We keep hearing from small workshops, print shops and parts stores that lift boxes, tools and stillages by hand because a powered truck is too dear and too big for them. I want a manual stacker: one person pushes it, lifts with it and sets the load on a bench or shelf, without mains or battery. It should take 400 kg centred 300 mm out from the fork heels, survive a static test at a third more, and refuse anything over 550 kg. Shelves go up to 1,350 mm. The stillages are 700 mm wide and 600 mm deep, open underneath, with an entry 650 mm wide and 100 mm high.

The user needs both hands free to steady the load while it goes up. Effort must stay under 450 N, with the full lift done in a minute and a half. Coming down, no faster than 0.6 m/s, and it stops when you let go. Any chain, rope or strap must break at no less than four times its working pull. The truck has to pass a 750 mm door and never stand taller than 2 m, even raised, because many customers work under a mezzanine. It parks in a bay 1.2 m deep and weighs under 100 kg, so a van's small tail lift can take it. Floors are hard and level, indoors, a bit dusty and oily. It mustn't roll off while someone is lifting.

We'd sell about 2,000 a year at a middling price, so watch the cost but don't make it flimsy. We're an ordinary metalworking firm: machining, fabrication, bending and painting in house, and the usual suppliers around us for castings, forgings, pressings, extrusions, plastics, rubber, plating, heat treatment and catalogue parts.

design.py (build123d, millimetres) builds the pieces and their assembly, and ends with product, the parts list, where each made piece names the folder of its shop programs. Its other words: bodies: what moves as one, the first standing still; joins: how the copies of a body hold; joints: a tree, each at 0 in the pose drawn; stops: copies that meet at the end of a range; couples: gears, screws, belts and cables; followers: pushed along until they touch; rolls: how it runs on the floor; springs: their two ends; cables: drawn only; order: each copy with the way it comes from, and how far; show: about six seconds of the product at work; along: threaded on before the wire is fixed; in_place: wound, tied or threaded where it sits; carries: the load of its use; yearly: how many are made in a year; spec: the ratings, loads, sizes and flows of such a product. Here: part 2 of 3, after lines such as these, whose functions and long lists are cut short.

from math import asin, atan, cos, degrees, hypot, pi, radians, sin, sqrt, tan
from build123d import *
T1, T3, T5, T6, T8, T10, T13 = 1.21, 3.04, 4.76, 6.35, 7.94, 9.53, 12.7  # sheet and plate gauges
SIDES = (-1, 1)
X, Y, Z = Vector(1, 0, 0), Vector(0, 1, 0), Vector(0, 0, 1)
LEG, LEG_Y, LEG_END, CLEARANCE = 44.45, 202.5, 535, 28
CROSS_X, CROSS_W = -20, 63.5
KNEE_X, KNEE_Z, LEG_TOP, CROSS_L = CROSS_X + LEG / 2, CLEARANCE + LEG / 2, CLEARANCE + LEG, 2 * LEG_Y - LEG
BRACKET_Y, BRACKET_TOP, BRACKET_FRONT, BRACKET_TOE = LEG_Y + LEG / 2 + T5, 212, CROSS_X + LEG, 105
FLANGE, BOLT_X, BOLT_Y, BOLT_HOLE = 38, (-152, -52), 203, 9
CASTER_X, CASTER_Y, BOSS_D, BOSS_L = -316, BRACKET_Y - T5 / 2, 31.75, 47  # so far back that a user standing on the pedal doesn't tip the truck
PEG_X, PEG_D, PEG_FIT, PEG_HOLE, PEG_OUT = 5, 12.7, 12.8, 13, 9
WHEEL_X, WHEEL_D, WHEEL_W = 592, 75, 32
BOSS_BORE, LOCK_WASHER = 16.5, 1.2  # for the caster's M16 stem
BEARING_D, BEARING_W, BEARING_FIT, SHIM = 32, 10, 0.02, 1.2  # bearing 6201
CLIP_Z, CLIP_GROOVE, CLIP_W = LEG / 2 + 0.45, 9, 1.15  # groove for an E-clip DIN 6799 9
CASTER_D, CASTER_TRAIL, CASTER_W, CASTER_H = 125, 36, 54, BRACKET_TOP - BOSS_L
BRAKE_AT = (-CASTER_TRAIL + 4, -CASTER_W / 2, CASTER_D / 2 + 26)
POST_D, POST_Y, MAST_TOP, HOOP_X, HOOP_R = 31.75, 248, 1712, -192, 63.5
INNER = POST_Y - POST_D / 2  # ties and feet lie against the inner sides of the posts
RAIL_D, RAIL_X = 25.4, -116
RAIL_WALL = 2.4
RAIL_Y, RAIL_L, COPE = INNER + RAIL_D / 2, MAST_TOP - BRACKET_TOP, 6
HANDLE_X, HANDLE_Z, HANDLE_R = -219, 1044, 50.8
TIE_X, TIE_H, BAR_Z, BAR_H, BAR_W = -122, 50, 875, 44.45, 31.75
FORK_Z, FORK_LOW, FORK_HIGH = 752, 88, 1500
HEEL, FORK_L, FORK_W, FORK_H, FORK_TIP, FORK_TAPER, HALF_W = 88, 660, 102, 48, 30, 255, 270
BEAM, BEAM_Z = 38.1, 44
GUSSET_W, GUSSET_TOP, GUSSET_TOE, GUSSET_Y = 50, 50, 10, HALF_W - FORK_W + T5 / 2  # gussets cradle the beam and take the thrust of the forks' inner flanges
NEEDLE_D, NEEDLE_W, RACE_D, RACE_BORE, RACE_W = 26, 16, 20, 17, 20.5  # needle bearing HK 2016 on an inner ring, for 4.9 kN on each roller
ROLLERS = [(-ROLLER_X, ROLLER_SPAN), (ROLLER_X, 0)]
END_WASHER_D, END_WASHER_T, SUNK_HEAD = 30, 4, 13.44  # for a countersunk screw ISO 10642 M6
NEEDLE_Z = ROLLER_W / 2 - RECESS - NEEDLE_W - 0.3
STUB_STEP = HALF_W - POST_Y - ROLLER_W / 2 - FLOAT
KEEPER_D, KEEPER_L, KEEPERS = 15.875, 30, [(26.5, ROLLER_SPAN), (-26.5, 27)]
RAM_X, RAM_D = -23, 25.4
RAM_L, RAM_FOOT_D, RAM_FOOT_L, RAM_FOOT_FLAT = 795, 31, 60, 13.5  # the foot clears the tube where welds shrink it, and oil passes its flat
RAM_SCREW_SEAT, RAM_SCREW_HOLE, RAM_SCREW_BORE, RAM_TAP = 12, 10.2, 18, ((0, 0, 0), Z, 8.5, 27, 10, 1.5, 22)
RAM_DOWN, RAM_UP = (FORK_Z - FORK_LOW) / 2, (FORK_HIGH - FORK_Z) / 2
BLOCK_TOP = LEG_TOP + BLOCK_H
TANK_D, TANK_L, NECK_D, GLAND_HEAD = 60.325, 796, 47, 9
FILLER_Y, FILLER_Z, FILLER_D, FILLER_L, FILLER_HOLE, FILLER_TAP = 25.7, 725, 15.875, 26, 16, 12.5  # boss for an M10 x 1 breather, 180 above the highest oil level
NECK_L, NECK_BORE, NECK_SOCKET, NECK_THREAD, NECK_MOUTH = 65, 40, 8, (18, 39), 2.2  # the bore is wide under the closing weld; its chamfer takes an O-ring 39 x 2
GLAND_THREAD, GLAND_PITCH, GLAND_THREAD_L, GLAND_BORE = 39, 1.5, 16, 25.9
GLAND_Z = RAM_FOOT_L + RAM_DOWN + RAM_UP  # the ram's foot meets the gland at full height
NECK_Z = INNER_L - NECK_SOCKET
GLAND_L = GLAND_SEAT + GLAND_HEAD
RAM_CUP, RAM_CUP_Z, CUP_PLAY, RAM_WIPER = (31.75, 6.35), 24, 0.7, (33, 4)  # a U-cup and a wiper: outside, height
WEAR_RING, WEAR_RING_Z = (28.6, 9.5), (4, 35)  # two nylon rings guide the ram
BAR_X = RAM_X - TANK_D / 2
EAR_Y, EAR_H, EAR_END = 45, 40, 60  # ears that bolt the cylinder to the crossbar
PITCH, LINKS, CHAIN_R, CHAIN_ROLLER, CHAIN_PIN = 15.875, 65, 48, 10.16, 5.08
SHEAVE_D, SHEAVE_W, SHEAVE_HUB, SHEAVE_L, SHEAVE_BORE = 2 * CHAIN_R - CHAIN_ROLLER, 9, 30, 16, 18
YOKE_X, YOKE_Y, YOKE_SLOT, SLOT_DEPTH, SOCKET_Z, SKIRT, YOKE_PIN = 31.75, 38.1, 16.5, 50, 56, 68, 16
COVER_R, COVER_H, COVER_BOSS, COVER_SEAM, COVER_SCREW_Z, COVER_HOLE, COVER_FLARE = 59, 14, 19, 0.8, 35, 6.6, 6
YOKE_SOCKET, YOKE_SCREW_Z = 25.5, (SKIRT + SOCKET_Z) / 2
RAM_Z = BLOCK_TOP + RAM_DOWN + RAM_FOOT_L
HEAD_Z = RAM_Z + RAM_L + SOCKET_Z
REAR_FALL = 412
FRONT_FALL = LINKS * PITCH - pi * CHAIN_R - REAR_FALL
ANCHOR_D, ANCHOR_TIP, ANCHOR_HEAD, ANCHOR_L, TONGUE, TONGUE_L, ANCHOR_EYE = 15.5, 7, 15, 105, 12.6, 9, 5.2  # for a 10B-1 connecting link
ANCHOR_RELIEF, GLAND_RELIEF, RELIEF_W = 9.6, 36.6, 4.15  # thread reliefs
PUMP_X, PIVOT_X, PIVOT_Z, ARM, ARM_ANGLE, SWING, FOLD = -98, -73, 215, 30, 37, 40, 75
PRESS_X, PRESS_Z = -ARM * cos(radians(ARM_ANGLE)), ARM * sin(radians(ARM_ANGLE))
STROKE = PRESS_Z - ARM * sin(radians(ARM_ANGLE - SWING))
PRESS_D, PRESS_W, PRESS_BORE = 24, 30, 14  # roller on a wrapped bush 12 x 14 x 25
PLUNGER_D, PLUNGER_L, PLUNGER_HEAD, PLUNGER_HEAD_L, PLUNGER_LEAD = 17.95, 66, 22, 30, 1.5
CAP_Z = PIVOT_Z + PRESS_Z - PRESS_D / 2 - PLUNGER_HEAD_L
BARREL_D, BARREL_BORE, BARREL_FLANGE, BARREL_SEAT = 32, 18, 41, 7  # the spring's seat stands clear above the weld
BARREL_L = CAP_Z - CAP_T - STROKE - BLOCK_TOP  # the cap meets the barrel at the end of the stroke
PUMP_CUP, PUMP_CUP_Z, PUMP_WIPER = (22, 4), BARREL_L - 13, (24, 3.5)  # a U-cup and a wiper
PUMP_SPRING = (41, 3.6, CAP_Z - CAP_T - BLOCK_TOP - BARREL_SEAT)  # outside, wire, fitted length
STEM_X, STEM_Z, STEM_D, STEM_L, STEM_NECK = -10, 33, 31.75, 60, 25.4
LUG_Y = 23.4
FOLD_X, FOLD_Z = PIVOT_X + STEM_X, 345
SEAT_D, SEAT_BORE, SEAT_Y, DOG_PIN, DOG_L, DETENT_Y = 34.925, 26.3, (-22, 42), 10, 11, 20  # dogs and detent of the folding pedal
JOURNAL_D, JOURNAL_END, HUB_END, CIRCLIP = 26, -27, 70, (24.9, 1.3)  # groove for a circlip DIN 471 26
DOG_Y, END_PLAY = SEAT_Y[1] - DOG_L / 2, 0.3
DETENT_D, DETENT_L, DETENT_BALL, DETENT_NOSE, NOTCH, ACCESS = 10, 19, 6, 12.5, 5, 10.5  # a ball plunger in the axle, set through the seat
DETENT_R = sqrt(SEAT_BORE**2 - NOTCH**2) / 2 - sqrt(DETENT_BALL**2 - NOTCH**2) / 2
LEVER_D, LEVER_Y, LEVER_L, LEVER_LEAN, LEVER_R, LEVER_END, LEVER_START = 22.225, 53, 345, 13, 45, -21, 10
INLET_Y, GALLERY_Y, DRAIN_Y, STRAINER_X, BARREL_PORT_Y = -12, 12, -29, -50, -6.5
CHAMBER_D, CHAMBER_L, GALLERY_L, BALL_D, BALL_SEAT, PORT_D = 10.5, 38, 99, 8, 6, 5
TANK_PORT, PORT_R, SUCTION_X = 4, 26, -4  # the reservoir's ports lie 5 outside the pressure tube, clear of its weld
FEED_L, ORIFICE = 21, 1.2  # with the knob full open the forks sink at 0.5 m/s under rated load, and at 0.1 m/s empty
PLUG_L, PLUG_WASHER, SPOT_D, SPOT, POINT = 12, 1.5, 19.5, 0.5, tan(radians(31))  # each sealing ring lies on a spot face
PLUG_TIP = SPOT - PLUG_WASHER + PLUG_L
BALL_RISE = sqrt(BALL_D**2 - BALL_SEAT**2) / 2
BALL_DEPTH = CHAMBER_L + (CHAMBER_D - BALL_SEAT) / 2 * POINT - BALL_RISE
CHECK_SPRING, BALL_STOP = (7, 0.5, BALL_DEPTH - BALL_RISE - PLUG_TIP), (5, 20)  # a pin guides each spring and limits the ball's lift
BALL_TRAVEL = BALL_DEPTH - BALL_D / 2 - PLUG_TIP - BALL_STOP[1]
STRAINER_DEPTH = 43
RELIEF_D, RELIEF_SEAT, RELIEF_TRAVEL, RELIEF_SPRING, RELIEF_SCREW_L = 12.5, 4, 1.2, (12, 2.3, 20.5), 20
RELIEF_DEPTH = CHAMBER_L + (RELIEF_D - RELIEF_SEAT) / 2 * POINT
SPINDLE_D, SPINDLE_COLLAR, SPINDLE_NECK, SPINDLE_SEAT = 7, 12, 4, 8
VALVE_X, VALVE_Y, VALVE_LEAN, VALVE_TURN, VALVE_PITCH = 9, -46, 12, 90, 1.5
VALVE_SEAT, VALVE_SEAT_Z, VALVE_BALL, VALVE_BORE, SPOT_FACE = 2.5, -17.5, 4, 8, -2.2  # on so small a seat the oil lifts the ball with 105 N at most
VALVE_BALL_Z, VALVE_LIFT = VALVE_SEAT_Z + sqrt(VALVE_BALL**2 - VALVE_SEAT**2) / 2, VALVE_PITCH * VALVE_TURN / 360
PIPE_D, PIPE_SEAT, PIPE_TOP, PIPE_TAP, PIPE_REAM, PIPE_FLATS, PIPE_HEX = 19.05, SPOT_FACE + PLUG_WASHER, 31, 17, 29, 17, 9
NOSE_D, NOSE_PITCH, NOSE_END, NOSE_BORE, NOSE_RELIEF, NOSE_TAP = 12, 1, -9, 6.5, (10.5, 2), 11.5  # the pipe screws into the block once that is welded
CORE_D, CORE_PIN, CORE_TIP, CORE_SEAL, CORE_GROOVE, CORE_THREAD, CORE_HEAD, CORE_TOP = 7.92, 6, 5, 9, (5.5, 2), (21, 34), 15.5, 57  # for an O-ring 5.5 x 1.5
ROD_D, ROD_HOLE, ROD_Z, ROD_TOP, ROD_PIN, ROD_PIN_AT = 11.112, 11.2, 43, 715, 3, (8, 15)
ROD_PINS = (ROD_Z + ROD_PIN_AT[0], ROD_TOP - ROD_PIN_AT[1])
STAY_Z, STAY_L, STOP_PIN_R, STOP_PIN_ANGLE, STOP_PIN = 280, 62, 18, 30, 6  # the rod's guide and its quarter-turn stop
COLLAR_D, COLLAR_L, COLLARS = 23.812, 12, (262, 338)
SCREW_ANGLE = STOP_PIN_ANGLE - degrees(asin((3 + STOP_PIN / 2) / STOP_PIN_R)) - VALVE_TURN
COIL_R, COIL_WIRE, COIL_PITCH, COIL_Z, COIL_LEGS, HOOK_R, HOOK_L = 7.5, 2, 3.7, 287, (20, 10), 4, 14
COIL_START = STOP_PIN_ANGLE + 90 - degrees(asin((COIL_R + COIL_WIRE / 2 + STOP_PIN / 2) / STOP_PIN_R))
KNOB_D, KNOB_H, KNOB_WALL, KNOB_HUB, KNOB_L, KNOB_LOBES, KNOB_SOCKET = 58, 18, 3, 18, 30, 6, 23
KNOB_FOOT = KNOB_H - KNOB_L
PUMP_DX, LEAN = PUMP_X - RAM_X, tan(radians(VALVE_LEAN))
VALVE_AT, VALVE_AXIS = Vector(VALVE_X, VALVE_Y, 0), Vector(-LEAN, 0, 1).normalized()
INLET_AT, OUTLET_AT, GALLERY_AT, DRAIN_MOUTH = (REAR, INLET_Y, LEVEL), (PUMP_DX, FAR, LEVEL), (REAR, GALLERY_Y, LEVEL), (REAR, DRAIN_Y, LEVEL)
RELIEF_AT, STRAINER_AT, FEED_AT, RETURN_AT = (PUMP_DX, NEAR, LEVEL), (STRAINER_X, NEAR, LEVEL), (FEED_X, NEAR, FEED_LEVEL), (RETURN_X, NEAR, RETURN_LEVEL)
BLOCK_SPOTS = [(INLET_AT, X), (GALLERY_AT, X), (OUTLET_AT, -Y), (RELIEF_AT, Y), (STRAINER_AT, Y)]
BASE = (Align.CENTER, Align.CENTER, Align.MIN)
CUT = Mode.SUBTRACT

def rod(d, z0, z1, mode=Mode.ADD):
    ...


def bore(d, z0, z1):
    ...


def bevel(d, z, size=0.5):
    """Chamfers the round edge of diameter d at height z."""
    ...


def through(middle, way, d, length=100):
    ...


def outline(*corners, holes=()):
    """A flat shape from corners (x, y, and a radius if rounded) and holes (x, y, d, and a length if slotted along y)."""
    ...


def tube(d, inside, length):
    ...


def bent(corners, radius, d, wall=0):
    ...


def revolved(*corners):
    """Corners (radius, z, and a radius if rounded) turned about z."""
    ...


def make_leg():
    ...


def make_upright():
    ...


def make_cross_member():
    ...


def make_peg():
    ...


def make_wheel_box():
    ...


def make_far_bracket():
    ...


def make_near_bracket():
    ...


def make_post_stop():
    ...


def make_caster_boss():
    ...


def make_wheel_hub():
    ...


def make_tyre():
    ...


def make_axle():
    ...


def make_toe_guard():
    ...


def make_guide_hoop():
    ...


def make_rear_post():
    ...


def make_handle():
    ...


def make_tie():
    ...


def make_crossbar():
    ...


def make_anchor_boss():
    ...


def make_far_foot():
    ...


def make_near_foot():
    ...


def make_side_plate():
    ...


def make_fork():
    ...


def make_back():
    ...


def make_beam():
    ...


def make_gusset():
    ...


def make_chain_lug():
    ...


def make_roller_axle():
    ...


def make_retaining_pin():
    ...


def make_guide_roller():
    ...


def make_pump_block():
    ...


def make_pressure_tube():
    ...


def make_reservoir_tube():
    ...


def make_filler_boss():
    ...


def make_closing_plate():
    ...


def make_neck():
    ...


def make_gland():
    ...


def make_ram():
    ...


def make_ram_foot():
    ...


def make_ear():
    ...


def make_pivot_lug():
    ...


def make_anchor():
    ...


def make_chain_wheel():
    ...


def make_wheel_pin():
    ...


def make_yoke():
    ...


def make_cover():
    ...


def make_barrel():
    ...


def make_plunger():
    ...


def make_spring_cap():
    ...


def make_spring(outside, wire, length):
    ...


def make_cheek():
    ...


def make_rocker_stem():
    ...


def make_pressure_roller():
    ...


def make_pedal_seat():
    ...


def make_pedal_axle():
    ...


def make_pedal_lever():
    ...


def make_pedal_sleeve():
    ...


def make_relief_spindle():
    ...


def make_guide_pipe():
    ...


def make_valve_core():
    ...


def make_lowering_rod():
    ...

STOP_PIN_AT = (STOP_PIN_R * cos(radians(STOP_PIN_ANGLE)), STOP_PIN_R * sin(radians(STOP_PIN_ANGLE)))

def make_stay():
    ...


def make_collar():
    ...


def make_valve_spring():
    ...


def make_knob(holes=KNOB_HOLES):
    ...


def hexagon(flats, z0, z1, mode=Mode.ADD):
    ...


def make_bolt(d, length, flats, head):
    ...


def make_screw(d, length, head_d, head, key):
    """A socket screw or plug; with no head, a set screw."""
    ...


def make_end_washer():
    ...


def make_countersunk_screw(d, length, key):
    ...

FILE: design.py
def make_nut(d, flats, height, collar=0):
    with BuildPart() as part:
        hexagon(flats, 0, height)
        if collar:
            rod(flats - 1, height, height + collar)
        bore(d, 0, height + collar)
    return part.part


def make_cap_nut():
    with BuildPart() as part:
        hexagon(24, 0, 12.8)
        revolved((0, 0), (11.4, 0), (11.4, 32, 11), (0, 32))
        bore(16, 0, 19.2)
    return part.part


def make_relief_cap():
    with BuildPart() as part:
        hexagon(21, 0, 18)
        bore(14, 0, 13)
    return part.part

def make_clip(inside, outside, t, gap):
    with BuildPart() as part:
        add(tube(outside, inside, t))
        Box(outside, gap, t, align=(Align.MIN, Align.CENTER, Align.MIN), mode=CUT)
    return part.part


def make_orifice():
    with BuildPart() as part:
        add(make_screw(6, 6, 0, 0, 3))
        bore(ORIFICE, -6, 0)
    return part.part


def make_tube_plug():
    # Closes a rear post's lower end once the mast is plated
    with BuildPart() as part:
        rod(RAIL_D, -2, 0)
        rod(18, 0, 11)
        for z in (3, 6.5, 10):
            rod(RAIL_D - 2 * RAIL_WALL + 1, z, z + 0.8)
        bore(15, 0, 11)
    return part.part


def make_o_ring(inside, cord):
    return Torus((inside + cord) / 2, cord / 2)


def make_u_cup(inside, outside, height):
    # Drawn free: both lips face the oil, and stand 0.35 into rod and groove
    inner, outer, middle = inside / 2, outside / 2, (inside + outside) / 4
    with BuildPart() as part:
        revolved((inner, height), (inner - 0.35, 0), (inner + 0.5, 0), (middle, height / 2, 0.2), (outer - 0.5, 0), (outer + 0.35, 0), (outer, height))
    return part.part


def make_strainer():
    # A nylon thimble whose collar is a push fit in the bore; its windows are drawn without their mesh
    length = STRAINER_DEPTH - PLUG_TIP - 1
    with BuildPart() as part:
        rod(CHAMBER_D + 0.2, 0, 4)
        bevel(CHAMBER_D + 0.2, 0)
        rod(8, 0, length)
        bore(6, 0, length - 2)
        with Locations((0, 0, 6)):
            for turn in (0, 90):
                Box(CHAMBER_D, 3, length - 10, rotation=(0, 0, turn), align=BASE, mode=CUT)
    return part.part


def make_shoulder_screw():
    with BuildPart() as part:
        add(make_screw(11.97, 60, 18, 9, 6))
        rod(10, -76, -60)
    return part.part


def make_detent_body():
    with BuildPart() as part:
        rod(DETENT_D, 0, DETENT_L)
        bevel(DETENT_D, 0, 1.2)
        bore(DETENT_BALL + 0.1, 0, 14)
        with Locations((0, 0, DETENT_L)):
            Box(DETENT_D, 1.6, 5, mode=CUT)
    return part.part


def make_chain_end():
    """The connecting link on an anchor, and the first link of the chain."""
    with BuildSketch() as link:
        with GridLocations(1, PITCH, 1, 2):
            Circle(7.2)
        Rectangle(10, PITCH)
    with BuildPart() as part:
        for number, z in ((0, 6.4), (0, -7.95), (1, 4.85), (1, -6.4)):
            with BuildSketch(Plane.XY.offset(z)):
                with Locations((0, (number + 0.5) * PITCH)):
                    add(link.sketch)
            extrude(amount=1.55)
        Cylinder(CHAIN_PIN / 2, 18.5)
        with Locations((0, PITCH), (0, 2 * PITCH)):
            Cylinder(CHAIN_PIN / 2, 18.5)
            Cylinder(CHAIN_ROLLER / 2, 9.7)
    return part.part


def make_caster_stem():
    with BuildPart() as part:
        revolved((0, 128), (13, 128), (13, 132), (8, 132), (8, 150), (28, 150), (27, 157, 4), (12, 157), (12, CASTER_H), (0, CASTER_H))
        rod(16, CASTER_H, BRACKET_TOP + 19)
    return part.part


def make_caster_fork():
    axle = (-CASTER_TRAIL, 0, CASTER_D / 2)
    with BuildPart() as part:
        with BuildSketch(Plane.XZ):
            add(outline((-64, 141), (-64, 134), (-52, 124, 6), (-50, 49, 12), (-25, 49, 10), (23, 122, 20), (23, 141)))
        extrude(amount=CASTER_W / 2, both=True)
        with Locations((0, 0, 138)):
            Box(200, CASTER_W - 6, 100, align=(Align.CENTER, Align.CENTER, Align.MAX), mode=CUT)
        revolved((8.1, 132), (35, 132), (35, 150, 6), (8.1, 150))
        bore(16.2, 130, 150)
        with Locations(*[(-20, side * CASTER_W / 2, 118) for side in SIDES]):  # stiffening beads
            add(bent([(-22, 0, 0), (26, 0, 0), (26, 0, 14)], 7, 4))
        with Locations(axle):
            Cylinder(7, CASTER_W, rotation=(90, 0, 0))
        through(axle, Y, 10.2)
        through(BRAKE_AT, Y, 6.1, 8)
    return part.part


def make_caster_wheel():
    half = [(7.1, 23.8), (15, 23.8), (17, 9), (40, 9), (43, 16), (CASTER_D / 2, 16, 9)]
    with BuildPart() as part:
        revolved(*[(r, -z, *rest) for r, z, *rest in half], *half[::-1])
    return part.part


def make_brake_lever():
    with BuildPart() as part:
        with BuildSketch():
            add(outline((7, -7, 6), (7, 7, 6), (-26, 18), (-26, 8), (-8, -7, 6)))
        extrude(amount=3)
        with Locations((-20, 13, 0)):
            Box(14, 8, 30, align=BASE)
        rod(6, -3, 0)
        rod(10, -4.5, -3)
    return part.part


def across(x, y, z, way=-1):
    """A place whose z axis runs across the stacker, toward y = way."""
    return Pos(x, y, z) * Rot(-90 * way, 0, 0)


def facing(at, way):
    return Plane(at, z_dir=way).location


BLOCK = Pos(RAM_X, 0, BLOCK_TOP)
VALVE = BLOCK * Pos(VALVE_X, VALVE_Y, 0) * Rot(0, -VALVE_LEAN, 0)
INLET, GALLERY, OUTLET, RELIEF, STRAINER = [BLOCK * facing(mouth, -way) for mouth, way in BLOCK_SPOTS]
PLUGGED = [port * Pos(0, 0, -SPOT) for port in (INLET, OUTLET, GALLERY, STRAINER)]
FILLER = BLOCK * facing((0, FILLER_Y, FILLER_Z), Y)
CASTERS = [Pos(CASTER_X, side * CASTER_Y, 0) for side in SIDES]
CASTER_AXLES = [caster * across(-CASTER_TRAIL, 0, CASTER_D / 2) for caster in CASTERS]

WHEELS = [across(WHEEL_X, side * LEG_Y, WHEEL_D / 2) for side in SIDES]
PRESS = across(PIVOT_X + PRESS_X, 0, PIVOT_Z + PRESS_Z)
STUBS = [across(x, side * HALF_W, FORK_Z + z, -side) for side in SIDES for x, z in ROLLERS]

GUIDES = [stub * Pos(0, 0, HALF_W - POST_Y) for stub in STUBS]
FOOT_BOLTS = [Pos(x, side * BOLT_Y, BRACKET_TOP) for side in SIDES for x in BOLT_X]
PEDAL = across(FOLD_X, 0, FOLD_Z, 1)
LUG_Z = FORK_Z + BEAM_Z + BEAM / 2
CLAMPED = [(RAM_X - CHAIN_R, BAR_Z - BAR_H / 2, BAR_Z + BAR_H / 2), (RAM_X + CHAIN_R, LUG_Z, LUG_Z + T10)]  # each anchor's x, and what its nuts grip
ANCHORS = [Pos(RAM_X + side * CHAIN_R, 0, HEAD_Z - fall) for side, fall in zip(SIDES, (REAR_FALL, FRONT_FALL))]

if __name__ == "__main__":
    leg, upright, wheel_box, post_stop, boss = make_leg(), make_upright(), make_wheel_box(), make_post_stop(), make_caster_boss()
    hub, tyre, axle, gusset = make_wheel_hub(), make_tyre(), make_axle(), make_gusset()
    guard, rear_post, tie, side_plate, fork, stub = make_toe_guard(), make_rear_post(), make_tie(), make_side_plate(), make_fork(), make_roller_axle()
    keeper, roller, ear, lug, anchor, cover = make_retaining_pin(), make_guide_roller(), make_ear(), make_pivot_lug(), make_anchor(), make_cover()
    cheek, collar, caster_stem, caster_fork, caster_wheel = make_cheek(), make_collar(), make_caster_stem(), make_caster_fork(), make_caster_wheel()
    nyloc, washer, nut, plug = make_nut(10, 16, 8.4, 3), tube(20, 10.5, 2), make_nut(12, 18, 10.8), make_screw(12, PLUG_L, 17, 3, 6)
    assembly = Compound(children=[
        across(CROSS_X + CROSS_W / 2, 0, KNEE_Z) * make_cross_member(),  # Cross member-1
        *[Pos(KNEE_X, side * LEG_Y, KNEE_Z) * Rot(0, 90, 0) * leg for side in SIDES],  # Leg
        *[Pos(KNEE_X, side * LEG_Y, KNEE_Z) * Rot(0, 0, 180) * upright for side in SIDES],  # Upright
        *[Pos(LEG_END, side * LEG_Y, WHEEL_D / 2) * wheel_box for side in SIDES],  # Wheel box
        across(0, -BRACKET_Y, 0) * make_near_bracket(),  # Near bracket-1
        across(0, BRACKET_Y, 0) * make_far_bracket(),  # Far bracket-1
        *[Plane((-POST_D / 2 - T6 * (side > 0), side * BRACKET_Y, CLEARANCE), side * Y, side * X).location * post_stop for side in SIDES],  # Post stop
        *[caster * Pos(0, 0, CASTER_H) * boss for caster in CASTERS],  # Caster boss
        Pos(PEG_X, 0, CLEARANCE) * make_peg(),  # Peg-1
        *[wheel * hub for wheel in WHEELS],  # Wheel hub
        *[wheel * tyre for wheel in WHEELS],  # Tyre
        *[wheel * Pos(0, 0, z) * tube(BEARING_D, 19, BEARING_W) for wheel in WHEELS for z in (-WHEEL_W / 2, WHEEL_W / 2 - BEARING_W)],  # Bearing outer
        *[wheel * Pos(0, 0, z) * tube(18.4, 12, BEARING_W) for wheel in WHEELS for z in (-WHEEL_W / 2, WHEEL_W / 2 - BEARING_W)],  # Bearing inner
        *[wheel * Pos(0, 0, z) * tube(18, 12.1, SHIM) for wheel in WHEELS for z in (-WHEEL_W / 2 - SHIM, WHEEL_W / 2)],  # Shim
        *[place * axle for place in (*WHEELS, PRESS)],  # Axle
        *[place * Pos(0, 0, z) * Rot(0, 0, -90) * make_clip(CLIP_GROOVE, 18.5, 1.1, 7.6) for place in (*WHEELS, PRESS) for z in (-CLIP_Z - 1.1, CLIP_Z)],  # E-clip
        *[caster * caster_stem for caster in CASTERS],  # Caster stem
        *[caster * caster_fork for caster in CASTERS],  # Caster fork
        *[place * caster_wheel for place in CASTER_AXLES],  # Caster wheel
        CASTERS[0] * across(*BRAKE_AT) * make_brake_lever(),  # Brake lever-1
        *[place * Rot(0, turn, 0) * Pos(0, 0, -CASTER_W / 2 - T3) * guard for place in CASTER_AXLES for turn in (180, 0)],  # Toe guard
        *[place * Pos(0, 0, CASTER_W / 2 + T3) * make_bolt(10, 75, 16, 6.4) for place in CASTER_AXLES],  # Caster bolt
        *[place * Rot(0, 180, 0) * Pos(0, 0, CASTER_W / 2 + T3) * nyloc for place in CASTER_AXLES],  # Caster nut
        *[caster * Pos(0, 0, BRACKET_TOP) * tube(26, 17, LOCK_WASHER) for caster in CASTERS],  # Stem washer
        *[caster * Pos(0, 0, BRACKET_TOP + LOCK_WASHER) * make_cap_nut() for caster in CASTERS],  # Cap nut

        Location() * make_guide_hoop(),  # Guide hoop-1
        *[Pos(RAIL_X, side * RAIL_Y, BRACKET_TOP) * Rot(0, 0, 90 - 90 * side) * rear_post for side in SIDES],  # Rear post
        *[Pos(RAIL_X, side * RAIL_Y, BRACKET_TOP) * make_tube_plug() for side in SIDES],  # Tube plug
        Pos(RAIL_X, 0, HANDLE_Z) * make_handle(),  # Handle-1
        *[across(0, side * INNER, BAR_Z, -side) * tie for side in SIDES],  # Tie
        Pos(BAR_X, 0, BAR_Z) * make_crossbar(),  # Crossbar-1
        Pos(RAM_X - CHAIN_R, 0, BAR_Z - BAR_H / 2 + T5) * make_anchor_boss(),  # Anchor boss-1
        across(0, -INNER, BRACKET_TOP) * make_near_foot(),  # Near foot-1
        across(0, INNER, BRACKET_TOP) * make_far_foot(),  # Far foot-1
        *[place * Pos(0, 0, T5 + 1.6) * make_bolt(8, 25, 13, 5.3) for place in FOOT_BOLTS],  # Foot bolt
        *[place * Pos(0, 0, z) * tube(16, 8.4, 1.6) for z in (-T5 - 1.6, T5) for place in FOOT_BOLTS],  # Foot washer
        *[place * Pos(0, 0, -T5 - 1.6) * Rot(180, 0, 0) * make_nut(8, 13, 6.8, 2.4) for place in FOOT_BOLTS],  # Foot nut

        Plane((HEEL, 0, FORK_Z), -Y, -X).location * make_back(),  # Back-1
        across(HEEL - T5 - BEAM / 2, 0, FORK_Z + BEAM_Z) * make_beam(),  # Beam-1
        *[across(HEEL - T5, side * GUSSET_Y + T6 / 2, FORK_Z) * gusset for side in SIDES],  # Gusset
        Pos(RAM_X + CHAIN_R, 0, LUG_Z) * make_chain_lug(),  # Chain lug-1
        *[Pos(HEEL, side * (HALF_W - FORK_W / 2), FORK_Z) * Rot(180, 0, 0) * fork for side in SIDES],  # Fork
        *[across(0, y, FORK_Z) * side_plate for y in (-HALF_W, HALF_W + T13)],  # Side plate
        *[place * stub for place in STUBS],  # Roller axle
        *[across(x, side * HALF_W, FORK_Z + z, -side) * keeper for side in SIDES for x, z in KEEPERS],  # Retaining pin
        *[place * roller for place in GUIDES],  # Guide roller
        *[place * Pos(0, 0, NEEDLE_Z) * tube(NEEDLE_D, RACE_D + 0.04, NEEDLE_W) for place in GUIDES],  # Needle bearing outer
        *[place * Pos(0, 0, STUB_STEP) * tube(RACE_D, RACE_BORE, RACE_W) for place in STUBS],  # Needle bearing inner
        *[place * Pos(0, 0, STUB_STEP + RACE_W) * make_end_washer() for place in STUBS],  # Roller washer
        *[place * Pos(0, 0, STUB_STEP + RACE_W + END_WASHER_T) * make_countersunk_screw(6, 16, 4) for place in STUBS],  # Roller screw

        BLOCK * make_pump_block(),  # Pump block-1
        BLOCK * make_pressure_tube(),  # Pressure tube-1
        BLOCK * make_reservoir_tube(),  # Reservoir tube-1
        BLOCK * Pos(0, 0, NECK_Z) * make_neck(),  # Neck-1
        BLOCK * Pos(0, 0, TANK_L) * make_closing_plate(),  # Closing plate-1
        *[Plane((BAR_X + T10 * (side < 0), 0, BAR_Z), side * Y, side * X).location * ear for side in SIDES],  # Ear
        *[across(PIVOT_X, y, PIVOT_Z) * lug for y in (-LUG_Y, LUG_Y + T6)],  # Pivot lug
        *[facing((BAR_X - T5, side * EAR_Y, BAR_Z), -X) * make_bolt(8, 30, 13, 5.3) for side in SIDES],  # Ear bolt
        *[facing((BAR_X + T10, side * EAR_Y, BAR_Z), X) * tube(16, 8.4, 1.6) for side in SIDES],  # Ear washer
        *[facing((BAR_X + T10 + 1.6, side * EAR_Y, BAR_Z), X) * make_nut(8, 13, 6.8, 2.4) for side in SIDES],  # Ear nut
        FILLER * make_filler_boss(),  # Filler boss-1
        FILLER * Pos(0, 0, FILLER_L) * tube(14, 10.2, 1),  # Filler washer-1
        FILLER * Pos(0, 0, FILLER_L + 1) * make_bolt(10, 11, 14, 8),  # Filler plug-1
        BLOCK * Pos(0, 0, NECK_Z + NECK_L - 0.75) * make_o_ring(39, 2),  # Gland seal-1
        BLOCK * Pos(0, 0, GLAND_Z) * make_gland(),  # Gland-1
        BLOCK * Pos(0, 0, GLAND_Z + RAM_CUP_Z + CUP_PLAY) * make_u_cup(RAM_D, *RAM_CUP),  # Ram seal-1
        *[BLOCK * Pos(0, 0, GLAND_Z + z) * make_clip(RAM_D + 0.08, *WEAR_RING, 2) for z in WEAR_RING_Z],  # Wear ring
        BLOCK * Pos(0, 0, GLAND_Z + GLAND_L - RAM_WIPER[1]) * tube(RAM_WIPER[0], RAM_D, RAM_WIPER[1]),  # Ram wiper-1
        Pos(RAM_X, 0, RAM_Z) * make_ram(),  # Ram-1
        Pos(RAM_X, 0, RAM_Z - RAM_FOOT_L) * make_ram_foot(),  # Ram foot-1
        facing((RAM_X, 0, RAM_Z - RAM_SCREW_SEAT), -Z) * make_screw(10, 30, 16, 10, 8),  # Ram screw-1

        Pos(RAM_X, 0, HEAD_Z) * make_yoke(),  # Yoke-1
        across(RAM_X, RAM_D / 2 + 6, HEAD_Z - YOKE_SCREW_Z, 1) * make_screw(6, 6, 0, 0, 3),  # Yoke screw-1
        across(RAM_X, 0, HEAD_Z) * make_chain_wheel(),  # Chain wheel-1
        across(RAM_X, 7.5, HEAD_Z) * tube(SHEAVE_BORE, YOKE_PIN + 0.02, 15),  # Wheel bush-1
        across(RAM_X, 0, HEAD_Z) * make_wheel_pin(),  # Wheel pin-1
        *[across(RAM_X, 0, HEAD_Z) * Rot(0, turn, 0) * cover for turn in (0, 180)],  # Cover
        *[across(RAM_X, side * (YOKE_Y / 2 + T1), HEAD_Z - COVER_SCREW_Z, side) * make_bolt(6, 10, 10, 4) for side in SIDES],  # Cover screw
        *[place * anchor for place in ANCHORS],  # Anchor
        *[place * across(0, 0, 0) * make_chain_end() for place in ANCHORS],  # Chain end
        *[Pos(x, 0, z) * Rot(0, 0, 30) * nut for x, low, high in CLAMPED for z in (high, low - 10.8)],  # Anchor nut
        *[Pos(x, 0, low - 16.8) * Rot(0, 0, 30) * make_nut(12, 18, 6) for x, low, high in CLAMPED],  # Lock nut

        Pos(PUMP_X, 0, BLOCK_TOP) * make_barrel(),  # Barrel-1
        Pos(PUMP_X, 0, BLOCK_TOP + PUMP_CUP_Z + CUP_PLAY) * make_u_cup(BARREL_BORE, *PUMP_CUP),  # Pump seal-1
        Pos(PUMP_X, 0, BLOCK_TOP + BARREL_L - PUMP_WIPER[1]) * tube(PUMP_WIPER[0], PLUNGER_D, 3),  # Pump wiper-1
        Pos(PUMP_X, 0, BLOCK_TOP + BARREL_SEAT) * make_spring(*PUMP_SPRING),  # Pump spring-1
        Pos(PUMP_X, 0, CAP_Z) * make_spring_cap(),  # Spring cap-1
        Pos(PUMP_X, 0, CAP_Z) * make_plunger(),  # Plunger-1
        *[across(PIVOT_X, y, PIVOT_Z) * cheek for y in (-STEM_D / 2, STEM_D / 2 + T6)],  # Cheek
        Pos(FOLD_X, 0, PIVOT_Z + STEM_Z) * make_rocker_stem(),  # Rocker stem-1
        PRESS * make_pressure_roller(),  # Pressure roller-1
        PRESS * Pos(0, 0, -12.5) * tube(PRESS_BORE, 12.03, 25),  # Pressure bush-1
        across(PIVOT_X, 60 - LUG_Y - T6, PIVOT_Z, 1) * make_shoulder_screw(),  # Pivot screw-1
        across(PIVOT_X, -LUG_Y - T6, PIVOT_Z) * washer,  # Pivot washer-1
        across(PIVOT_X, -LUG_Y - T6 - 2, PIVOT_Z) * nyloc,  # Pivot nut-1
        PEDAL * make_pedal_seat(),  # Pedal seat-1
        PEDAL * make_pedal_axle(),  # Pedal axle-1
        facing((FOLD_X - 17.5, DOG_Y, FOLD_Z), X) * tube(DOG_PIN, 0, 35),  # Cross pin-1
        PEDAL * Pos(0, 0, SEAT_Y[0] - 1.55) * make_clip(CIRCLIP[0], 31, 1.2, 4),  # Circlip-1
        Pos(FOLD_X, DETENT_Y, FOLD_Z - DETENT_NOSE) * make_detent_body(),  # Detent body-1
        Pos(FOLD_X, DETENT_Y, FOLD_Z - DETENT_R) * Sphere(DETENT_BALL / 2),  # Detent ball-1
        Pos(FOLD_X, LEVER_Y, FOLD_Z) * make_pedal_lever(),  # Pedal lever-1
        across(FOLD_X, LEVER_END, FOLD_Z + LEVER_L, 1) * make_pedal_sleeve(),  # Pedal sleeve-1

        *[port * Pos(0, 0, -BALL_DEPTH) * Sphere(BALL_D / 2) for port in (INLET, OUTLET)],  # Check ball
        *[port * Pos(0, 0, BALL_RISE - BALL_DEPTH) * make_spring(*CHECK_SPRING) for port in (INLET, OUTLET)],  # Check spring
        *[port * Pos(0, 0, -PLUG_TIP - BALL_STOP[1]) * tube(BALL_STOP[0], 0, BALL_STOP[1]) for port in (INLET, OUTLET)],  # Ball stop
        STRAINER * Pos(0, 0, -STRAINER_DEPTH) * make_strainer(),  # Strainer-1
        RELIEF * Pos(0, 0, -RELIEF_DEPTH) * make_relief_spindle(),  # Relief spindle-1
        RELIEF * Pos(0, 0, SPINDLE_SEAT - RELIEF_DEPTH) * make_spring(*RELIEF_SPRING),  # Relief spring-1
        RELIEF * Pos(0, 0, SPINDLE_SEAT - RELIEF_DEPTH + RELIEF_SPRING[2] + RELIEF_SCREW_L) * make_screw(14, RELIEF_SCREW_L, 0, 0, 6),  # Relief screw-1
        RELIEF * Pos(0, 0, -SPOT) * tube(18, 14.2, PLUG_WASHER),  # Relief washer-1
        RELIEF * Pos(0, 0, PLUG_WASHER - SPOT) * make_relief_cap(),  # Relief cap-1
        *[seat * tube(16, 12.2, PLUG_WASHER) for seat in (*PLUGGED, VALVE * Pos(0, 0, SPOT_FACE))],  # Plug washer
        *[seat * Pos(0, 0, PLUG_WASHER) * plug for seat in PLUGGED],  # Plug

        BLOCK * facing(DRAIN_MOUTH, -X) * make_screw(12, 10, 0, 0, 6),  # Drain plug-1
        *[BLOCK * facing(mouth, -Y) * make_screw(8, 8, 0, 0, 4) for mouth in (FEED_AT, RETURN_AT)],  # Taper plug
        BLOCK * facing(FEED_AT, -Y) * Pos(0, 0, -FEED_L - 2) * make_orifice(),  # Orifice-1
        VALVE * make_guide_pipe(),  # Guide pipe-1
        VALVE * Pos(0, 0, VALVE_BALL_Z) * Sphere(VALVE_BALL / 2),  # Valve ball-1
        VALVE * make_valve_core(),  # Valve core-1
        VALVE * Pos(0, 0, CORE_SEAL) * make_o_ring(5.5, 1.5),  # Valve seal-1
        VALVE * make_lowering_rod(),  # Lowering rod-1
        *[VALVE * facing((-8, 0, z), X) * tube(ROD_PIN, 1.8, 16) for z in ROD_PINS],  # Spring pin
        VALVE * Pos(0, 0, STAY_Z) * make_stay(),  # Stay-1
        VALVE * Pos(*STOP_PIN_AT, STAY_Z - 16) * tube(STOP_PIN, 0, 30),  # Stop pin-1
        *[VALVE * Pos(0, 0, z) * Rot(0, 0, SCREW_ANGLE) * collar for z in COLLARS],  # Collar
        *[VALVE * Rot(0, 0, SCREW_ANGLE) * facing((ROD_D / 2 + 20, 0, z + COLLAR_L / 2), X) * make_bolt(6, 20, 10, 4) for z in COLLARS],  # Collar screw
        VALVE * Pos(0, 0, COIL_Z) * Rot(0, 0, COIL_START) * make_valve_spring(),  # Valve spring-1
        VALVE * Pos(0, 0, ROD_TOP - KNOB_FOOT - KNOB_SOCKET) * make_knob(),  # Knob-1
    ])


def copies(name, *numbers):
    return [f"{name}-{n}" for n in numbers]


def first(*names):
    return [f"{name}-1" for name in names]


def both(*names):
    return [copy for name in names for copy in copies(name, 1, 2)]


def made(material, finish, *names, **words):
    return {name: {"folder": name.lower().replace(" ", "_"), "material": material, "finish": finish, **words} for name in names}


def bought(what, finish="zinc steel", material="steel", **words):
    return {"bought": what, "finish": finish, "material": material, **words}


def thread(d, pitch, z0, z1, male=True):
    return [{"male": male, "d": d, "pitch": pitch, "from": [0, 0, z0], "to": [0, 0, z1]}]


def put(names, way, travel):
    return {"put": names.split(", ") if isinstance(names, str) else names, "from": way, "travel": travel}


def group(name, base, *steps):
    return {"group": name, "steps": [{"put": [base]}, *steps]}


def joint(name, kind, on, moves, at, axis, **words):
    return {"name": name, "type": kind, "on": on, "moves": moves, "at": at, "axis": axis, **words}


def point(place, x=0, y=0, z=0):
    return (place * Pos(x, y, z)).position


def chain_line():
    wrap = [["ram", [RAM_X - CHAIN_R * cos(a), 0, HEAD_Z + CHAIN_R * sin(a)], [sin(a), 0, cos(a)]] for a in map(radians, range(0, 181, 45))]
    return {"d": CHAIN_PIN, "finish": DARK, "through": [["frame", point(ANCHORS[0], z=2 * PITCH), Z], *wrap, ["carriage", point(ANCHORS[1], z=2 * PITCH), -Z]]}


def chain_edge(edge, side):
    def at(half):
        run = half * PITCH / 2 - REAR_FALL
        turn, r = min(max(run / CHAIN_R, 0), pi), CHAIN_R + edge * (1 if half % 2 else 4)
        place = [RAM_X - r * cos(turn), side * 5, HEAD_Z + r * sin(turn) + min(run, 0) - max(run - pi * CHAIN_R, 0)]
        return ["frame" if half == 4 else "carriage" if half == 2 * LINKS - 4 else "ram", place, [sin(turn), 0, cos(turn)]]

    return {"d": 7, "finish": DARK, "through": [at(half) for half in range(4, 2 * LINKS - 3)]}


S235, S355, FREE_CUTTING, C45 = "mild steel S235", "structural steel S355", "free-cutting steel 11SMnPb30", "steel C45"
ALLOY = "alloy steel 42CrMo4"  # as sold, about 30 HRC
YELLOW, BLACK, ZINC, DARK = "#e39a06 paint", "black paint", "zinc steel", "blackened steel"
CASTER = "swivel caster 125 x 32 with M16 stem, 150 kg, side brake on one"
PLUNGER = "ball plunger M10 x 19, 57 to 104 N, with locking patch"
NEEDLES = "needle roller bearing HK 2016 with inner ring IR 17 x 20 x 20.5, greased, 20 kN static"
PAIR = list(zip((1, 2), SIDES))
STUB_WAYS = [(n, -side * Y) for n, side in zip((1, 2, 3, 4), (-1, -1, 1, 1))]
PIN_WAY = VALVE.x_axis.direction
SCREW_WAY = (VALVE * Rot(0, 0, SCREW_ANGLE)).x_axis.direction
RATING, PRESSURE, RELIEF_PRESSURE = 3924, 180, 215  # newtons on the forks; bar to lift that with the drag of rollers, chain wheel and seal; bar at the relief valve, or 480 kg
IN_TANK, IN_CYLINDER, IN_BARREL_PORT = point(BLOCK, y=PORT_R - 2, z=10), point(BLOCK, z=10), point(BLOCK, PUMP_DX, BARREL_PORT_Y, -10)
LIFT_STEP = 2 * STROKE * (BARREL_BORE / RAM_D) ** 2  # the forks' rise for each stroke of the pedal
LOWERING = {"valve": VALVE_TURN, "valve ball": VALVE_LIFT}


def ram_at(height):
    return {"ram": height, "chain wheel": degrees(height / CHAIN_R)}


product = {
    "name": "Hydraulic hand stacker, 400 kg",
    "yearly": 2000,
    "pieces": {
        **made(S355, YELLOW, "Leg", "Upright", "Cross member", "Wheel box", "Near bracket", "Far bracket", "Post stop", "Side plate", "Fork", "Back", "Beam", "Gusset", "Roller axle", "Chain lug"),
        **made(S235, YELLOW, "Caster boss", "Peg", "Retaining pin"),
        **made(S355, "chrome", "Guide hoop", "Rear post", "Tie", "Crossbar", "Near foot", "Far foot"),  # the mast is too long for bright chrome and takes hard chrome
        **made(S235, "chrome", "Handle", "Anchor boss"),
        **made(S235, BLACK, "Reservoir tube", "Closing plate", "Filler boss", "Barrel", "Stay", "Yoke"),
        **made(S355, BLACK, "Pump block", threads=[{"male": False, "d": NOSE_D, "pitch": NOSE_PITCH, "from": VALVE_AT + VALVE_AXIS * SPOT_FACE, "to": VALVE_AT - VALVE_AXIS * NOSE_TAP}]),
        **made(S355, BLACK, "Pressure tube", "Ear", "Pivot lug", "Cheek", "Rocker stem", "Pedal seat", "Pedal axle", "Pedal lever"),
        **made(S235, BLACK, "Neck", threads=thread(GLAND_THREAD, GLAND_PITCH, *NECK_THREAD[::-1], False)),
        **made(FREE_CUTTING, DARK, "Guide pipe", threads=thread(10, VALVE_PITCH, PIPE_TOP, PIPE_TOP - PIPE_TAP, False) + thread(NOSE_D, NOSE_PITCH, NOSE_END, PIPE_SEAT - NOSE_RELIEF[1])),
        **made(FREE_CUTTING, DARK, "Gland", threads=thread(GLAND_THREAD, GLAND_PITCH, 0, GLAND_THREAD_L)),
        **made(ALLOY, ZINC, "Valve core", threads=thread(10, VALVE_PITCH, *CORE_THREAD)),
        **made(FREE_CUTTING, ZINC, "Spring cap", "Collar"),
        **made(FREE_CUTTING, DARK, "Wheel hub"),
        **made(FREE_CUTTING, "steel", "Ram foot"),
        **made(S235, ZINC, "Toe guard"),
        **made(C45, ZINC, "Wheel pin"),
        **made(ALLOY, ZINC, "Chain wheel", "Axle", "Guide roller", "Pressure roller", "Lowering rod"),
        **made("hardened shaft steel", "chrome", "Ram"),
        **made(C45, "chrome", "Plunger"),
        **made(C45, "steel", "Relief spindle"),
        **made(ALLOY, DARK, "Anchor", threads=thread(12, 1.75, -ANCHOR_L, -ANCHOR_HEAD - RELIEF_W)),
        **made("spring steel", ZINC, "Pump spring", "Valve spring"),
        **made("spring steel", "steel", "Check spring", "Relief spring"),
        **made("steel DC01", BLACK, "Cover"),
        **made("TPU", "#2b2b2b plastic", "Tyre"),
        **made("rubber NBR", "black rubber", "Pedal sleeve"),
        **made("PA6-GF30", "black plastic", "Knob"),
        "Caster stem": bought(CASTER, threads=thread(16, 2, BRACKET_TOP - 5, BRACKET_TOP + 19)),
        "Caster fork": bought(CASTER),
        "Caster wheel": bought(CASTER, "black plastic", "TPU"),
        "Brake lever": bought(CASTER, DARK),
        "Chain end": bought("roller chain ISO 606 10B-1, 65 links with two connecting links, 22 kN", DARK),
        "Detent body": bought(PLUNGER, threads=thread(DETENT_D, 1.5, 0, DETENT_L)),
        "Detent ball": bought(PLUNGER),
        "Needle bearing outer": bought(NEEDLES, "steel"),
        "Needle bearing inner": bought(NEEDLES, "steel"),
        "Wheel bush": bought("wrapped oil-free bush ISO 3547 16 x 18 x 15", "bronze", "phosphor bronze"),
        "Pressure bush": bought("wrapped oil-free bush ISO 3547 12 x 14 x 25", "bronze", "phosphor bronze"),
        "Ram seal": bought("polyurethane U-cup rod seal 25.4 x 31.75 x 6.35, 350 bar", "blue plastic", "TPU"),
        "Pump seal": bought("polyurethane U-cup rod seal 18 x 22 x 4, 350 bar", "blue plastic", "TPU"),
        "Wear ring": bought("split nylon wear ring 25.4 x 28.6 x 9.5", "black plastic", "PA6-GF30", flexible=True),
        "Strainer": bought("push-in strainer thimble 10.7 x 31, mesh 0.15", "white plastic", "PA6"),
        "Ram wiper": bought("steel-cased wiper ring 25 x 33 x 4, NBR", "black rubber", "rubber NBR"),
        "Pump wiper": bought("steel-cased wiper ring 18 x 24 x 3, NBR", "black rubber", "rubber NBR"),
        "Filler washer": bought("sealing ring DIN 7603 A 10 x 14", "copper", "copper"),
        "Plug washer": bought("sealing ring DIN 7603 A 12 x 16", "copper", "copper"),
        "Relief washer": bought("sealing ring DIN 7603 A 14 x 18", "copper", "copper"),
        "Relief cap": bought("low cap nut DIN 917 M14 x 1.5", threads=thread(14, 1.5, 0, 13, False)),
        "Drain plug": bought("taper screw plug DIN 906 M12 x 1.5", DARK, threads=thread(12, 1.5, 0, -10)),
        "Plug": bought("screw plug DIN 908 M12 x 1.5", DARK, threads=thread(12, 1.5, 0, -PLUG_L)),
        "Taper plug": bought("taper screw plug DIN 906 M8 x 1", DARK, threads=thread(8, 1, 0, -8)),
        "Filler plug": bought("breather filler plug M10 x 1", threads=thread(10, 1, 0, -11)),
        "Orifice": bought(f"orifice screw M6 x 6, bore {ORIFICE}, with locking patch", threads=thread(6, 1, 0, -6)),
        "Stem washer": bought("serrated lock washer DIN 6798 A 17"),
        "Tube plug": bought("ribbed tube plug for 25.4 x 2.4 tube", "grey plastic", "LDPE", flexible=True),  # its thin ribs fold over in the tube
        "Cross pin": bought("grooved pin ISO 8740 10 x 35"),
        "Stop pin": bought("grooved pin ISO 8740 6 x 30"),
        "Relief screw": bought("set screw DIN 913 M14 x 1.5 x 20", DARK, threads=thread(14, 1.5, 0, -RELIEF_SCREW_L)),
        "Pivot screw": bought("shoulder screw ISO 7379 12 x 60 M10", threads=thread(10, 1.5, -60, -76)),
        "Roller washer": bought("countersunk shaft-end washer 30 x 4 for M6"),
        "Shim": bought("support washer DIN 988 12 x 18 x 1.2"),
        "Circlip": bought("circlip DIN 471 26", DARK, "spring steel", flexible=True),
        "Spring pin": bought("spring pin ISO 8752 3 x 16", DARK, "spring steel"),
        **{name: {"bought": standard} for name, standard in {
            "Bearing outer": "BEARING 6201", "Bearing inner": "BEARING 6201", "E-clip": "DIN6799 9", "Caster bolt": "ISO4017 M10x75", "Caster nut": "ISO7040 M10",
            "Cap nut": "DIN1587 M16", "Foot bolt": "ISO4017 M8x25", "Foot washer": "ISO7089 M8", "Foot nut": "ISO7040 M8",
            "Roller screw": "ISO10642 M6x16", "Ear bolt": "ISO4017 M8x30", "Ear washer": "ISO7089 M8", "Ear nut": "ISO7040 M8", "Ram screw": "ISO4762 M10x30",
            "Yoke screw": "ISO4026 M6x6", "Cover screw": "ISO4017 M6x10", "Anchor nut": "ISO4032 M12", "Lock nut": "ISO4035 M12", "Ball stop": "ISO2338 5x20",
            "Pivot washer": "ISO7089 M10", "Pivot nut": "ISO7040 M10", "Check ball": "BALL 8", "Valve ball": "BALL 4", "Valve seal": "ORING 5.5x1.5",
            "Gland seal": "ORING 39x2", "Collar screw": "ISO4017 M6x20"}.items()},  # O-rings of NBR, 90 Shore A
    },
    "bodies": {
        "frame": first("Cross member"),
        "ram": first("Ram", "Ram foot", "Ram screw", "Yoke", "Yoke screw", "Wheel pin") + both("Cover", "Cover screw"),
        "chain wheel": first("Chain wheel", "Wheel bush"),
        "carriage": first("Back", "Beam", "Chain lug") + both("Fork", "Side plate", "Gusset") + ["Anchor-2", "Chain end-2", "Anchor nut-3", "Anchor nut-4", "Lock nut-2"]
        + [f"{name}-{n}" for name in ("Roller axle", "Retaining pin", "Needle bearing inner", "Roller washer", "Roller screw") for n in (1, 2, 3, 4)],
        **{f"roller {n}": [f"Guide roller-{n}", f"Needle bearing outer-{n}"] for n in (1, 2, 3, 4)},
        "rocker": first("Rocker stem", "Pedal seat") + both("Cheek") + ["Axle-3", "E-clip-5", "E-clip-6"],
        "pressure roller": first("Pressure roller", "Pressure bush"),
        "lever": first("Pedal axle", "Cross pin", "Circlip", "Detent body", "Pedal lever", "Pedal sleeve"),
        "detent": first("Detent ball"),
        "plunger": first("Plunger", "Spring cap"),
        "valve": first("Valve core", "Valve seal", "Lowering rod", "Knob") + both("Spring pin", "Collar", "Collar screw"),
        "inlet ball": ["Check ball-1"], "outlet ball": ["Check ball-2"], "valve ball": first("Valve ball"), "relief": first("Relief spindle"), "brake": first("Brake lever"),
        **{f"wheel {n}": [f"Wheel hub-{n}", f"Tyre-{n}", *copies("Bearing outer", 2 * n - 1, 2 * n)] for n in (1, 2)},
        **{f"caster {n}": [f"Caster fork-{n}", f"Caster bolt-{n}", f"Caster nut-{n}", *copies("Toe guard", 2 * n - 1, 2 * n)] for n in (1, 2)},
        **{f"caster wheel {n}": [f"Caster wheel-{n}"] for n in (1, 2)},
    },
    "joins": [
        *[[a, b, "weld"] for n in (1, 2) for a, b in (  # MAG welds, made in jigs
            (f"Leg-{n}", "Cross member-1"), (f"Upright-{n}", f"Leg-{n}"), (f"Upright-{n}", "Cross member-1"), (f"Wheel box-{n}", f"Leg-{n}"), (f"Toe guard-{2 * n}", f"Toe guard-{2 * n - 1}"),
            (f"Rear post-{n}", "Guide hoop-1"), ("Handle-1", f"Rear post-{n}"), (f"Tie-{n}", "Guide hoop-1"), (f"Tie-{n}", f"Rear post-{n}"), ("Crossbar-1", f"Tie-{n}"),
            (f"Fork-{n}", "Back-1"), (f"Side plate-{n}", "Back-1"), (f"Side plate-{n}", f"Fork-{n}"), (f"Side plate-{n}", "Beam-1"), (f"Gusset-{n}", "Back-1"), (f"Gusset-{n}", "Beam-1"),
            (f"Ear-{n}", "Reservoir tube-1"), (f"Pivot lug-{n}", "Reservoir tube-1"), (f"Cheek-{n}", "Rocker stem-1"))],
        *[[f"{hand} bracket-1", other, "weld"] for n, hand in ((1, "Near"), (2, "Far")) for other in (f"Upright-{n}", f"Leg-{n}", f"Post stop-{n}", f"Caster boss-{n}")],
        *[[f"{hand} foot-1", other, "weld"] for n, hand in ((1, "Near"), (2, "Far")) for other in ("Guide hoop-1", f"Rear post-{n}")],
        *[[f"{name}-{n}", f"Side plate-{(n + 1) // 2}", "weld"] for name in ("Roller axle", "Retaining pin") for n in (1, 2, 3, 4)],
        *[[*first(a, b), "weld"] for a, b in (
            ("Peg", "Cross member"), ("Anchor boss", "Crossbar"), ("Beam", "Back"), ("Chain lug", "Beam"), ("Chain lug", "Back"), ("Pressure tube", "Pump block"),
            ("Neck", "Pressure tube"), ("Reservoir tube", "Pump block"), ("Closing plate", "Reservoir tube"), ("Closing plate", "Neck"), ("Barrel", "Pump block"),
            ("Stay", "Reservoir tube"), ("Filler boss", "Reservoir tube"), ("Pedal seat", "Rocker stem"), ("Pedal lever", "Pedal axle"))],
        *[[f"Tyre-{n}", f"Wheel hub-{n}", "overmould"] for n in (1, 2)],
        *[[f"Bearing outer-{n}", f"Wheel hub-{(n + 1) // 2}", "press"] for n in (1, 2, 3, 4)],
        *[[f"Needle bearing outer-{n}", f"Guide roller-{n}", "press"] for n in (1, 2, 3, 4)],
        *[[*first(a, b), "press"] for a, b in (
            ("Wheel bush", "Chain wheel"), ("Pressure bush", "Pressure roller"), ("Ram wiper", "Gland"), ("Pump wiper", "Barrel"), ("Cross pin", "Pedal axle"),
            ("Stop pin", "Stay"), ("Pedal sleeve", "Pedal lever"), ("Spring pin", "Valve core"), ("Strainer", "Pump block"))],
        *[[f"Spring pin-{n}", "Lowering rod-1", "press"] for n in (1, 2)], ["Spring pin-2", "Knob-1", "press"],
        *[[f"Tube plug-{n}", f"Rear post-{n}", "press"] for n in (1, 2)],
        *[[f"E-clip-{n}", f"Axle-{(n + 1) // 2}", "snap"] for n in range(1, 7)],
        ["Circlip-1", "Pedal axle-1", "snap"],
        *[[f"Chain end-{n}", f"Anchor-{n}", "linked"] for n in (1, 2)],  # the connecting link's pin passes the eye and is closed by its plate and clip
    ],
    "joints": [
        joint("ram", "slide", "frame", "ram", [RAM_X, 0, BLOCK_TOP + GLAND_Z], Z, range=[-RAM_DOWN, RAM_UP],
              holds_by=["Check ball-2", "Pump block-1"]),  # the oil shut in behind the outlet and lowering balls holds the ram
        joint("lift", "slide", "frame", "carriage", [0, 0, FORK_Z], Z, range=[-2 * RAM_DOWN, 2 * RAM_UP]),
        joint("chain wheel", "hinge", "ram", "chain wheel", [RAM_X, 0, HEAD_Z], Y),
        *[joint(f"roller {n}", "hinge", "carriage", f"roller {n}", place.position, Y) for n, place in enumerate(GUIDES, 1)],
        joint("fold", "hinge", "rocker", "lever", PEDAL.position, -Y, range=[0, FOLD], holds_by=["Detent ball-1", "Pedal seat-1"]),
        joint("detent", "slide", "lever", "detent", [FOLD_X, DETENT_Y, FOLD_Z - DETENT_R], Z, range=[0, 1.7]),
        joint("pedal", "hinge", "frame", "rocker", [PIVOT_X, 0, PIVOT_Z], -Y, range=[0, SWING], after={"fold": FOLD}),
        joint("pressure roller", "hinge", "rocker", "pressure roller", PRESS.position, Y),
        joint("plunger", "slide", "frame", "plunger", [PUMP_X, 0, CAP_Z], Z, range=[-STROKE, 0]),
        joint("valve", "screw", "frame", "valve", VALVE.position, VALVE_AXIS, range=[0, VALVE_TURN], pitch=VALVE_PITCH),
        joint("valve ball", "slide", "frame", "valve ball", point(VALVE, z=VALVE_BALL_Z), VALVE_AXIS, range=[0, VALVE_LIFT], after={"valve": VALVE_TURN}, holds_by="load"),
        joint("inlet", "slide", "frame", "inlet ball", point(INLET, z=-BALL_DEPTH), -X, range=[0, BALL_TRAVEL], holds_by="load"),
        joint("outlet", "slide", "frame", "outlet ball", point(OUTLET, z=-BALL_DEPTH), Y, range=[0, BALL_TRAVEL], holds_by="load"),
        joint("relief", "slide", "frame", "relief", point(RELIEF, z=-RELIEF_DEPTH), -Y, range=[0, RELIEF_TRAVEL], holds_by="load"),
        *[joint(f"wheel {n}", "hinge", "frame", f"wheel {n}", place.position, Y) for n, place in enumerate(WHEELS, 1)],
        *[joint(f"swivel {n}", "hinge", "frame", f"caster {n}", point(place, z=140), Z) for n, place in enumerate(CASTERS, 1)],
        *[joint(f"caster wheel {n}", "hinge", f"caster {n}", f"caster wheel {n}", place.position, Y) for n, place in enumerate(CASTER_AXLES, 1)],
        joint("brake", "hinge", "caster 1", "brake", point(CASTERS[0], *BRAKE_AT), -Y, range=[0, 50], holds_by=["Brake lever-1", "Caster fork-1"]),
    ],
    "stops": [
        {"joint": "ram", "at": -RAM_DOWN, "between": ["Ram foot-1", "Pump block-1"]},
        {"joint": "ram", "at": RAM_UP, "between": ["Ram foot-1", "Gland-1"]},
        {"joint": "fold", "at": 0, "between": ["Cross pin-1", "Pedal seat-1"]},
        {"joint": "fold", "at": FOLD, "between": ["Cross pin-1", "Pedal seat-1"]},
        {"joint": "pedal", "at": 0, "between": ["Cheek-1", "Reservoir tube-1"]},
        {"joint": "pedal", "at": SWING, "between": ["Pressure roller-1", "Plunger-1"]},  # the pedal stops because the plunger's cap has met the barrel
        {"joint": "plunger", "at": -STROKE, "between": ["Spring cap-1", "Barrel-1"]},
        {"joint": "valve", "at": 0, "between": ["Valve core-1", "Valve ball-1"]},
        {"joint": "valve ball", "at": 0, "between": ["Valve ball-1", "Pump block-1"]},
        {"joint": "valve ball", "at": VALVE_LIFT, "between": ["Valve ball-1", "Valve core-1"]},
        {"joint": "valve", "at": VALVE_TURN, "between": ["Collar screw-1", "Stop pin-1"]},
        *[{"joint": name, "at": BALL_TRAVEL, "between": [f"Check ball-{n}", f"Ball stop-{n}"]} for n, name in ((1, "inlet"), (2, "outlet"))],
        {"joint": "relief", "at": RELIEF_TRAVEL, "between": ["Relief spindle-1", "Relief screw-1"]},
    ],
    "couples": [{"follows": "lift", "drive": "ram", "ratio": 2, "cable": True},
                # The load's overhang, not a spring, presses the rollers on the posts
                *[{"follows": f"roller {n}", "drive": "lift", "between": [f"Guide roller-{n}", "Guide hoop-1"], "friction": True} for n in (1, 2, 3, 4)]],

    "cables": [chain_line(), *[chain_edge(edge, side) for edge in SIDES for side in SIDES]],
    "followers": [{"joint": "plunger", "between": ["Plunger-1", "Pressure roller-1"], "toward": 1},
                  {"joint": "detent", "between": ["Detent ball-1", "Pedal seat-1"], "toward": -1}],
